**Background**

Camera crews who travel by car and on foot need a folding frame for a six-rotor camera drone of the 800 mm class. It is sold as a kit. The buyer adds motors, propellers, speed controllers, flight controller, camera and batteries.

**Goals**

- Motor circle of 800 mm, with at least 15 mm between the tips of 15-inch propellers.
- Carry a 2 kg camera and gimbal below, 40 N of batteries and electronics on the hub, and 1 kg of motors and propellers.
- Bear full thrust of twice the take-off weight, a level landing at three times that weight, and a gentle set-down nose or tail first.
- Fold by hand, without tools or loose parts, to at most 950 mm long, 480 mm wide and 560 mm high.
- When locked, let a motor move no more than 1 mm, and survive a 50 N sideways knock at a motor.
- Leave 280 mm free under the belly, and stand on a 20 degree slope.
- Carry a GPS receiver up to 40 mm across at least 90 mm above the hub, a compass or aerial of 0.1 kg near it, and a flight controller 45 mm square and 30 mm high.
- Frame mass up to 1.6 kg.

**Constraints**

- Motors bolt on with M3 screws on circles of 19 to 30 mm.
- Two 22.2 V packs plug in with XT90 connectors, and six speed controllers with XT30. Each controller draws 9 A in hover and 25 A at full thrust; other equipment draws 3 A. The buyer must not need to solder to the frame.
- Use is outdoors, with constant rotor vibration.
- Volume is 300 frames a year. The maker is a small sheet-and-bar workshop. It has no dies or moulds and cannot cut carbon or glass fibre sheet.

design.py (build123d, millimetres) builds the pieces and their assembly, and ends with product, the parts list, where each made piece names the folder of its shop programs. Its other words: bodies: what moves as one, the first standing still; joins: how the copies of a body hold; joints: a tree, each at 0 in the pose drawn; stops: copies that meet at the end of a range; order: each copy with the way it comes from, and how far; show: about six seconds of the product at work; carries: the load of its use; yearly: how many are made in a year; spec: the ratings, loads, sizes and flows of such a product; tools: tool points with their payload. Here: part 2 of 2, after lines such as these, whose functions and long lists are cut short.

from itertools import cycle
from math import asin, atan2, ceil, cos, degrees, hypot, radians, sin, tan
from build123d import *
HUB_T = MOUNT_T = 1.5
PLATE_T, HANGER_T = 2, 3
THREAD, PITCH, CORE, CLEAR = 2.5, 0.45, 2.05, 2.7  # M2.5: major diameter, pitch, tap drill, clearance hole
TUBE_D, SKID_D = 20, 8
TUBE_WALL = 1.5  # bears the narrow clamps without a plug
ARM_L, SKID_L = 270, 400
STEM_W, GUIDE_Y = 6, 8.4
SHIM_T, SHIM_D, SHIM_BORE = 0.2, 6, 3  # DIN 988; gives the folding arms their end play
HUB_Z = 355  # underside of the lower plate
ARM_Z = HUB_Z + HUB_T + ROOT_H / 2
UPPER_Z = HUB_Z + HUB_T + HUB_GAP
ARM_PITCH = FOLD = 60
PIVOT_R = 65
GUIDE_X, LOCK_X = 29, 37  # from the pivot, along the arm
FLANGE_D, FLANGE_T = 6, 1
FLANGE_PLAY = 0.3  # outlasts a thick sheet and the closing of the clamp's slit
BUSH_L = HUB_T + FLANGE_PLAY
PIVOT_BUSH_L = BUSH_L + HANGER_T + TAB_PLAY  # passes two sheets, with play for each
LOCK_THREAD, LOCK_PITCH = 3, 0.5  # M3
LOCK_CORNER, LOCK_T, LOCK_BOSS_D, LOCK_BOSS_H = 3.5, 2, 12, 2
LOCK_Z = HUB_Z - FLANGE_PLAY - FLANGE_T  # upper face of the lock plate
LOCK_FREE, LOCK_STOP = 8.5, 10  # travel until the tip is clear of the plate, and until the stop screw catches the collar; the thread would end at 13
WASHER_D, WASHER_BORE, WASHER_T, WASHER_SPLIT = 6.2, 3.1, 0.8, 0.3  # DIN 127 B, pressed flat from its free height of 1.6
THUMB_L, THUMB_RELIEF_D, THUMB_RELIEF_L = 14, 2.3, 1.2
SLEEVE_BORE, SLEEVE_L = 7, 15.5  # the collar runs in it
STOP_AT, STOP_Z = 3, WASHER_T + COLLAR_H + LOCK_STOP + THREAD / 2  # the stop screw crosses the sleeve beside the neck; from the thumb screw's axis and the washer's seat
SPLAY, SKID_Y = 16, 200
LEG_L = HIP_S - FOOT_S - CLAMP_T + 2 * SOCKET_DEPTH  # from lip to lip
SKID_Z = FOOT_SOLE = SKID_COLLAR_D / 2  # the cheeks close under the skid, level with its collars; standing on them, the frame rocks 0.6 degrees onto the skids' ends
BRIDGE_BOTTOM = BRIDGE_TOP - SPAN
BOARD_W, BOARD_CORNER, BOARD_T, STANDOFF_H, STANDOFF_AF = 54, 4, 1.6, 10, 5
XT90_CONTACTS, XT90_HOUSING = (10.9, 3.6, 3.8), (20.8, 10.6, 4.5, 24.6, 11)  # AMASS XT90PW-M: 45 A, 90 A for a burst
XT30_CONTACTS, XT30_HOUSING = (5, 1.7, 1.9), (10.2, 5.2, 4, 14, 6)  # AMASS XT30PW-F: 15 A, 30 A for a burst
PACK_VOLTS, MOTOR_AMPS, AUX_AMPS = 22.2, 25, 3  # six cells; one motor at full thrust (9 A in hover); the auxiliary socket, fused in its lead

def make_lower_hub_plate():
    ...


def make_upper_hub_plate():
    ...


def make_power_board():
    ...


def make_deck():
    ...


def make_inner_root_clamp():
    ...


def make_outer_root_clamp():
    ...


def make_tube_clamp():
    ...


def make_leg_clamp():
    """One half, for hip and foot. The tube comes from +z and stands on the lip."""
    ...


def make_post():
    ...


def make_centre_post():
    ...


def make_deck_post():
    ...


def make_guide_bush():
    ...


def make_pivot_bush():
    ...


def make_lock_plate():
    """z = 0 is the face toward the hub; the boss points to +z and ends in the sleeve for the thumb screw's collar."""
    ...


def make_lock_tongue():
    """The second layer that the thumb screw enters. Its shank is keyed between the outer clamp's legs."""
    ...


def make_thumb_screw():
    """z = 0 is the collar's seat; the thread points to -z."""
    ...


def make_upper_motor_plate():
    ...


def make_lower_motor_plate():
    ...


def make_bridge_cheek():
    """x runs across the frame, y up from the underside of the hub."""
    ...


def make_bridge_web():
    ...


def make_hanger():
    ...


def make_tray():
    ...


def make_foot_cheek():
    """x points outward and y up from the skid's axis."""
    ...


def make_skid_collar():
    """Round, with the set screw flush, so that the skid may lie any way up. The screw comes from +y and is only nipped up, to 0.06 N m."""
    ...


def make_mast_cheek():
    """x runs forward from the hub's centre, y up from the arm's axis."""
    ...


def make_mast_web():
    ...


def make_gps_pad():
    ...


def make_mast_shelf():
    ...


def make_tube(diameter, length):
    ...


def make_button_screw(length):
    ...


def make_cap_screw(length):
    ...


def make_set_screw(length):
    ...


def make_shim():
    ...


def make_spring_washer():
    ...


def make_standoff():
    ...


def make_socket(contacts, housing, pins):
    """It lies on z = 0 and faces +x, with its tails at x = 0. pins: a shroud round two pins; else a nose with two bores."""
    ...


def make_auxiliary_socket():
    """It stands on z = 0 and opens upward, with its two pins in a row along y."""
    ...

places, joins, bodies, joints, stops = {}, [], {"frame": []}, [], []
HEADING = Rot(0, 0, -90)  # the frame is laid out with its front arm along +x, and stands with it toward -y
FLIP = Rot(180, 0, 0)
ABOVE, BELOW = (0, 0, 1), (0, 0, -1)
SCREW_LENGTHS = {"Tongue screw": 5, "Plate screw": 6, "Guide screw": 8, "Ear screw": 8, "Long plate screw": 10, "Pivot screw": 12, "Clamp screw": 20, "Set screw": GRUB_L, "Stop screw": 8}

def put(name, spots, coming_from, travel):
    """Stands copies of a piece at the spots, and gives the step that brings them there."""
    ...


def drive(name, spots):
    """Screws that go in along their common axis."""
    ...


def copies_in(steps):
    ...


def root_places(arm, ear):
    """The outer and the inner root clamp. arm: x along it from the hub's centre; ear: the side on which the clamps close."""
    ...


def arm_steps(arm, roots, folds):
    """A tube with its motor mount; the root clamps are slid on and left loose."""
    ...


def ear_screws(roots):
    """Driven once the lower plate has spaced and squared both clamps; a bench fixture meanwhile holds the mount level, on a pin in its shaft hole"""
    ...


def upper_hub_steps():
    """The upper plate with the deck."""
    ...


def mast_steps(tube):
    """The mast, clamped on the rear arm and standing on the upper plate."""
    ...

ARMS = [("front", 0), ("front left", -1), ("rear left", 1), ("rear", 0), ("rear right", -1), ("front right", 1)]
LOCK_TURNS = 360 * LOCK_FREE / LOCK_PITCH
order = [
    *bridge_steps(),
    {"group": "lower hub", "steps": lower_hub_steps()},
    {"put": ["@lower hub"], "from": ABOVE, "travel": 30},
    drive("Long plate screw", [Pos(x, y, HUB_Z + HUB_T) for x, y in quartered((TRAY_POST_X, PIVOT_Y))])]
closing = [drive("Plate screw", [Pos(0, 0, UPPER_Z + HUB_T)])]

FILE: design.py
for number, (name, fold) in enumerate(ARMS):
    spoke = Rot(0, 0, number * ARM_PITCH)
    pivot, guides = spoke * Pos(PIVOT_R, 0, 0), [spoke * Pos(PIVOT_R + GUIDE_X, y, 0) for y in (GUIDE_Y, -GUIDE_Y)]
    roots = root_places(spoke * Pos(0, 0, ARM_Z), 1 if fold < 0 else -1)
    arm = arm_steps(spoke * Pos(0, 0, ARM_Z), roots, fold)
    order += [{"group": f"{name} arm", "steps": arm}, {"put": [f"@{name} arm"], "from": ABOVE, "travel": 50}]
    if not fold:
        order += [
            drive("Plate screw", [p * Pos(0, 0, HUB_Z) * FLIP for p in (pivot, *guides)]),
            ear_screws(roots),
            put("Shim", [p * Pos(0, 0, UPPER_Z - SHIM_T) for p in (pivot, *guides)], ABOVE, 10)]
        closing.append(drive("Plate screw", [p * Pos(0, 0, UPPER_Z + HUB_T) for p in (pivot, *guides)]))
        continue
    seat = spoke * Pos(PIVOT_R + LOCK_X, 0, LOCK_Z - LOCK_T - LOCK_BOSS_H) * FLIP
    under = [
        put("Pivot bush", [pivot * Pos(0, 0, HUB_Z + HUB_T - PIVOT_BUSH_L) * FLIP], BELOW, 15),
        drive("Pivot screw", [pivot * Pos(0, 0, HUB_Z + HUB_T - PIVOT_BUSH_L - FLANGE_T) * FLIP]),
        sliders := put("Guide bush", [p * Pos(0, 0, HUB_Z - FLANGE_PLAY) * FLIP for p in guides], BELOW, 15)]
    # The lock plate comes with its thumb screw home: that dowels it to the lock hole while its screws are driven, with the arm against its open stop
    plate = put("Lock plate", [spoke * Pos(PIVOT_R + GUIDE_X, 0, LOCK_Z) * FLIP], BELOW, 15)
    lock = [put("Spring washer", [seat], BELOW, SLEEVE_L + 5), screw := put("Thumb screw", [seat * Pos(0, 0, WASHER_T)], BELOW, THUMB_L + SLEEVE_L + 5)]
    catch = drive("Stop screw", [seat * Location((STOP_AT, SCREW_LENGTHS["Stop screw"] / 2, STOP_Z), (-90, 0, 0))])
    fixing = [drive("Long plate screw", [p * Pos(0, 0, LOCK_Z - LOCK_T) * FLIP for p in guides]), ear_screws(roots)]
    over = [
        put("Guide bush", [p * Pos(0, 0, UPPER_Z - SHIM_T + BUSH_L) for p in (pivot, *guides)], ABOVE, 10),
        drive("Guide screw", [p * Pos(0, 0, UPPER_Z - SHIM_T + BUSH_L + FLANGE_T) for p in (pivot, *guides)])]
    order += [*under, {"group": f"{name} lock", "steps": [plate, *lock, catch]}, {"put": [f"@{name} lock"], "from": BELOW, "travel": THUMB_L + 5}, *fixing]
    closing += over
    bodies[f"{name} arm"], bodies[f"{name} thumb screw"] = copies_in([*arm, *under, plate, catch, *fixing, *over]), copies_in(lock)  # the washer lies loose on the shank
    joints += [
        {"name": f"{name} fold", "type": "hinge", "on": "frame", "moves": f"{name} arm", "at": list((HEADING * pivot * Pos(0, 0, ARM_Z)).position), "axis": [0, 0, fold],
         "range": [0, FOLD], "after": {f"{name} lock": LOCK_TURNS}, "holds_by": [screw["put"][0], "Lower hub plate-1"]},
        {"name": f"{name} lock", "type": "screw", "on": f"{name} arm", "moves": f"{name} thumb screw", "at": list((HEADING * seat).position), "axis": BELOW,
         "pitch": LOCK_PITCH, "range": [0, 360 * LOCK_STOP / LOCK_PITCH]}]
    leading, trailing = sliders["put"][::fold]
    stops += [{"joint": f"{name} fold", "at": at, "between": [slider, "Lower hub plate-1"]} for at, slider in ((0, trailing), (FOLD, leading))]
    stops.append({"joint": f"{name} lock", "at": 360 * LOCK_STOP / LOCK_PITCH, "between": [screw["put"][0], catch["put"][0]]})
order += [{"group": "upper hub", "steps": upper_hub_steps()}, {"put": ["@upper hub"], "from": ABOVE, "travel": 30}, *closing, *mast_steps("Arm tube-4")]


def copies(name, piece):
    return [place * piece for place in places[name]]


if __name__ == "__main__":
    assembly = Compound(children=[
        *copies("Lower hub plate", make_lower_hub_plate()),  # Lower hub plate
        *copies("Upper hub plate", make_upper_hub_plate()),  # Upper hub plate
        *copies("Power board", make_power_board()),  # Power board
        *copies("Battery socket", make_socket(XT90_CONTACTS, XT90_HOUSING, True)),  # Battery socket
        *copies("Controller socket", make_socket(XT30_CONTACTS, XT30_HOUSING, False)),  # Controller socket
        *copies("Auxiliary socket", make_auxiliary_socket()),  # Auxiliary socket
        *copies("Board standoff", make_standoff()),  # Board standoff
        *copies("Centre post", make_centre_post()),  # Centre post
        *copies("Deck", make_deck()),  # Deck
        *copies("Deck post", make_deck_post()),  # Deck post
        *copies("Arm tube", make_tube(TUBE_D, ARM_L)),  # Arm tube
        *copies("Inner root clamp", make_inner_root_clamp()),  # Inner root clamp
        *copies("Outer root clamp", make_outer_root_clamp()),  # Outer root clamp
        *copies("Shim", make_shim()),  # Shim
        *copies("Pivot bush", make_pivot_bush()),  # Pivot bush
        *copies("Guide bush", make_guide_bush()),  # Guide bush
        *copies("Lock plate", make_lock_plate()),  # Lock plate
        *copies("Lock tongue", make_lock_tongue()),  # Lock tongue
        *copies("Thumb screw", make_thumb_screw()),  # Thumb screw
        *copies("Spring washer", make_spring_washer()),  # Spring washer
        *copies("Upper motor plate", make_upper_motor_plate()),  # Upper motor plate
        *copies("Lower motor plate", make_lower_motor_plate()),  # Lower motor plate
        *copies("Tube clamp", make_tube_clamp()),  # Tube clamp
        *copies("Post", make_post()),  # Post
        *copies("Bridge cheek", make_bridge_cheek()),  # Bridge cheek
        *copies("Bridge web", make_bridge_web()),  # Bridge web
        *copies("Hanger", make_hanger()),  # Hanger
        *copies("Tray", make_tray()),  # Tray
        *copies("Leg tube", make_tube(TUBE_D, LEG_L)),  # Leg tube
        *copies("Leg clamp", make_leg_clamp()),  # Leg clamp
        *copies("Foot cheek", make_foot_cheek()),  # Foot cheek
        *copies("Skid", make_tube(SKID_D, SKID_L)),  # Skid
        *copies("Skid collar", make_skid_collar()),  # Skid collar
        *copies("Mast cheek", make_mast_cheek()),  # Mast cheek
        *copies("Mast web", make_mast_web()),  # Mast web
        *copies("GPS pad", make_gps_pad()),  # GPS pad
        *copies("Mast shelf", make_mast_shelf()),  # Mast shelf
        *copies("Tongue screw", make_button_screw(SCREW_LENGTHS["Tongue screw"])),  # Tongue screw
        *copies("Plate screw", make_button_screw(SCREW_LENGTHS["Plate screw"])),  # Plate screw
        *copies("Guide screw", make_button_screw(SCREW_LENGTHS["Guide screw"])),  # Guide screw
        *copies("Long plate screw", make_button_screw(SCREW_LENGTHS["Long plate screw"])),  # Long plate screw
        *copies("Clamp screw", make_button_screw(SCREW_LENGTHS["Clamp screw"])),  # Clamp screw
        *copies("Ear screw", make_cap_screw(SCREW_LENGTHS["Ear screw"])),  # Ear screw
        *copies("Pivot screw", make_cap_screw(SCREW_LENGTHS["Pivot screw"])),  # Pivot screw
        *copies("Set screw", make_set_screw(SCREW_LENGTHS["Set screw"])),  # Set screw
        *copies("Stop screw", make_set_screw(SCREW_LENGTHS["Stop screw"])),  # Stop screw
    ])

PLATE_ALLOY = "aluminium 7075-T6"
LAMINATE = "phenolic laminate"
ALUMINIUM, STAINLESS, STEEL = "aluminium 6061-T6", "stainless steel 303", "alloy steel 42CrMo4"
ROOT_ALLOY = "aluminium 7075-T6"  # the thin slit rings and sockets carry the whole bending moment of arms and legs
CARBON_DENSITY = 1.55


def made(material, finish, *names, **more):
    return {name: {"folder": name.lower().replace(" ", "_"), "material": material, "finish": finish, **more} for name in names}


def lock_thread(male, x, start, end):
    return {"male": male, "d": LOCK_THREAD, "pitch": LOCK_PITCH, "from": [x, 0, start], "to": [x, 0, end]}


def screws(standard, *names):
    return {name: {"bought": f"{standard} M2.5x{SCREW_LENGTHS[name]}", "finish": "blackened steel"} for name in names}


def carbon_tube(diameter, length):
    grams = radians(180) * (diameter - TUBE_WALL) * TUBE_WALL * length * CARBON_DENSITY / 1000
    return {"bought": f"roll-wrapped carbon fibre tube {diameter} x {diameter - 2 * TUBE_WALL:g} x {length}, ground to 0.05", "material": "carbon fibre", "finish": "#2b2b2d plastic", "grams": round(grams, 1)}


def all_of(kind, value):
    return {f"{name} {kind}": value for name, fold in ARMS if fold}


TRAY_Z = HUB_Z + BRIDGE_BOTTOM - PLATE_T

# Ratings
GRAVITY = 9.81
FRAME_KG = 1.3
CAMERA_KG, DRIVES_KG, BATTERY_NEWTONS = 2, 1, 40  # camera with gimbal; six motors with 15 inch propellers; batteries and electronics
TAKE_OFF = (FRAME_KG + CAMERA_KG + DRIVES_KG) * GRAVITY + BATTERY_NEWTONS  # 82 N
THRUST, LANDING = ceil(2 * TAKE_OFF / len(ARMS)), round(3 * TAKE_OFF, -1)  # 28 N a rotor for twice the weight; 250 N

product = {
    "name": "Folding hexacopter frame, 800 mm",
    "yearly": 300,
    "pieces": {
        **made(PLATE_ALLOY, "#303032 anodised", "Lower hub plate", "Upper hub plate", "Upper motor plate", "Lower motor plate", "Bridge cheek", "Tray", "Foot cheek"),
        **made(LAMINATE, "#303032 plastic", "Deck", "Lock tongue", "Bridge web", "Hanger", "Mast cheek", "Mast web", "GPS pad", "Mast shelf"),
        **made(ROOT_ALLOY, "aluminium", "Inner root clamp", "Outer root clamp", "Leg clamp"),
        **made(ALUMINIUM, "aluminium", "Tube clamp", "Post", "Centre post", "Deck post", "Skid collar"),
        **made(ALUMINIUM, "aluminium", "Lock plate", threads=[lock_thread(False, LOCK_X - GUIDE_X, LOCK_T + LOCK_BOSS_H, 0)]),
        **made(STAINLESS, "stainless steel", "Pivot bush", "Guide bush"),
        **made(STEEL, "nickel", "Thumb screw", threads=[lock_thread(True, 0, -THUMB_RELIEF_L, -THUMB_L)]),
        **made("FR4", "#1565a8 plastic", "Power board"),
        "Battery socket": {"bought": "battery connector socket AMASS XT90PW-M, 2-pole, keyed, 45 A, 90 A for a burst", "material": "PA6", "finish": "black plastic", "grams": 10},
        "Controller socket": {"bought": "power connector socket AMASS XT30PW-F, 2-pole, keyed, 15 A, 30 A for a burst", "material": "PA6", "finish": "black plastic", "grams": 1.5},
        "Auxiliary socket": {"bought": "board connector socket JST B2B-XH-A, 2-pole, keyed, 3 A", "material": "PA6", "finish": "#f0ede4 plastic", "grams": 0.3},
        "Arm tube": carbon_tube(TUBE_D, ARM_L),
        "Leg tube": carbon_tube(TUBE_D, LEG_L),
        "Skid": carbon_tube(SKID_D, SKID_L),
        "Shim": {"bought": f"shim ring {SHIM_BORE} x {SHIM_D} x {SHIM_T}, steel, DIN 988", "material": "steel", "finish": "steel", "grams": 0.033},
        "Spring washer": {"bought": "spring lock washer M3, DIN 127 B, 3.1 x 6.2 x 0.8", "material": "zinc steel", "finish": "zinc steel", "grams": 0.114},
        "Board standoff": {"bought": "hexagon standoff M2.5 x 10, female-female, 5 across flats, brass", "material": "brass", "finish": "nickel", "grams": 1.52,
                           "threads": [{"male": False, "d": THREAD, "pitch": PITCH, "from": [0, 0, z], "to": [0, 0, STANDOFF_H / 2]} for z in (0, STANDOFF_H)]},
        **screws("ISO7380", "Tongue screw", "Plate screw", "Guide screw", "Long plate screw", "Clamp screw"),
        **screws("ISO4762", "Ear screw", "Pivot screw"),
        **screws("ISO4026", "Set screw", "Stop screw")},
    "bodies": bodies,
    "joins": joins,
    "joints": joints,
    "stops": stops,
    "order": order,
    "tools": [{"on": "Tray-1", "at": [0, 0, TRAY_Z], "payload_kg": CAMERA_KG}],
    "carries": [{"on": ["Tray-1"], "newtons": round(CAMERA_KG * GRAVITY)}, {"on": ["Upper hub plate-1"], "newtons": BATTERY_NEWTONS}],
    "show": [
        {"move": all_of("lock", LOCK_TURNS), "seconds": 1},
        {"move": all_of("fold", FOLD), "seconds": 1.5},
        {"move": all_of("lock", 0), "seconds": 0.8},
        {"move": all_of("lock", LOCK_TURNS), "seconds": 0.8},
        {"move": all_of("fold", 0), "seconds": 1.5},
        {"move": all_of("lock", 0), "seconds": 0.8}],
    "spec": {
        "grams": round(1000 * FRAME_KG),
        "volts": PACK_VOLTS,
        "loads": [  # full thrust on a fixed and on a folding arm; a landing at three times the take-off weight; set down on the skids' ends
            {"on": "Upper motor plate-1", "newtons": THRUST, "way": ABOVE},
            {"on": "Upper motor plate-2", "newtons": THRUST, "way": ABOVE},
            {"on": "Bridge cheek-1", "newtons": LANDING, "way": BELOW},
            {"on": "Skid-1", "newtons": round(TAKE_OFF / 2), "way": ABOVE, "at": [SKID_Y, -SKID_L / 2, SKID_Z]}]},
}
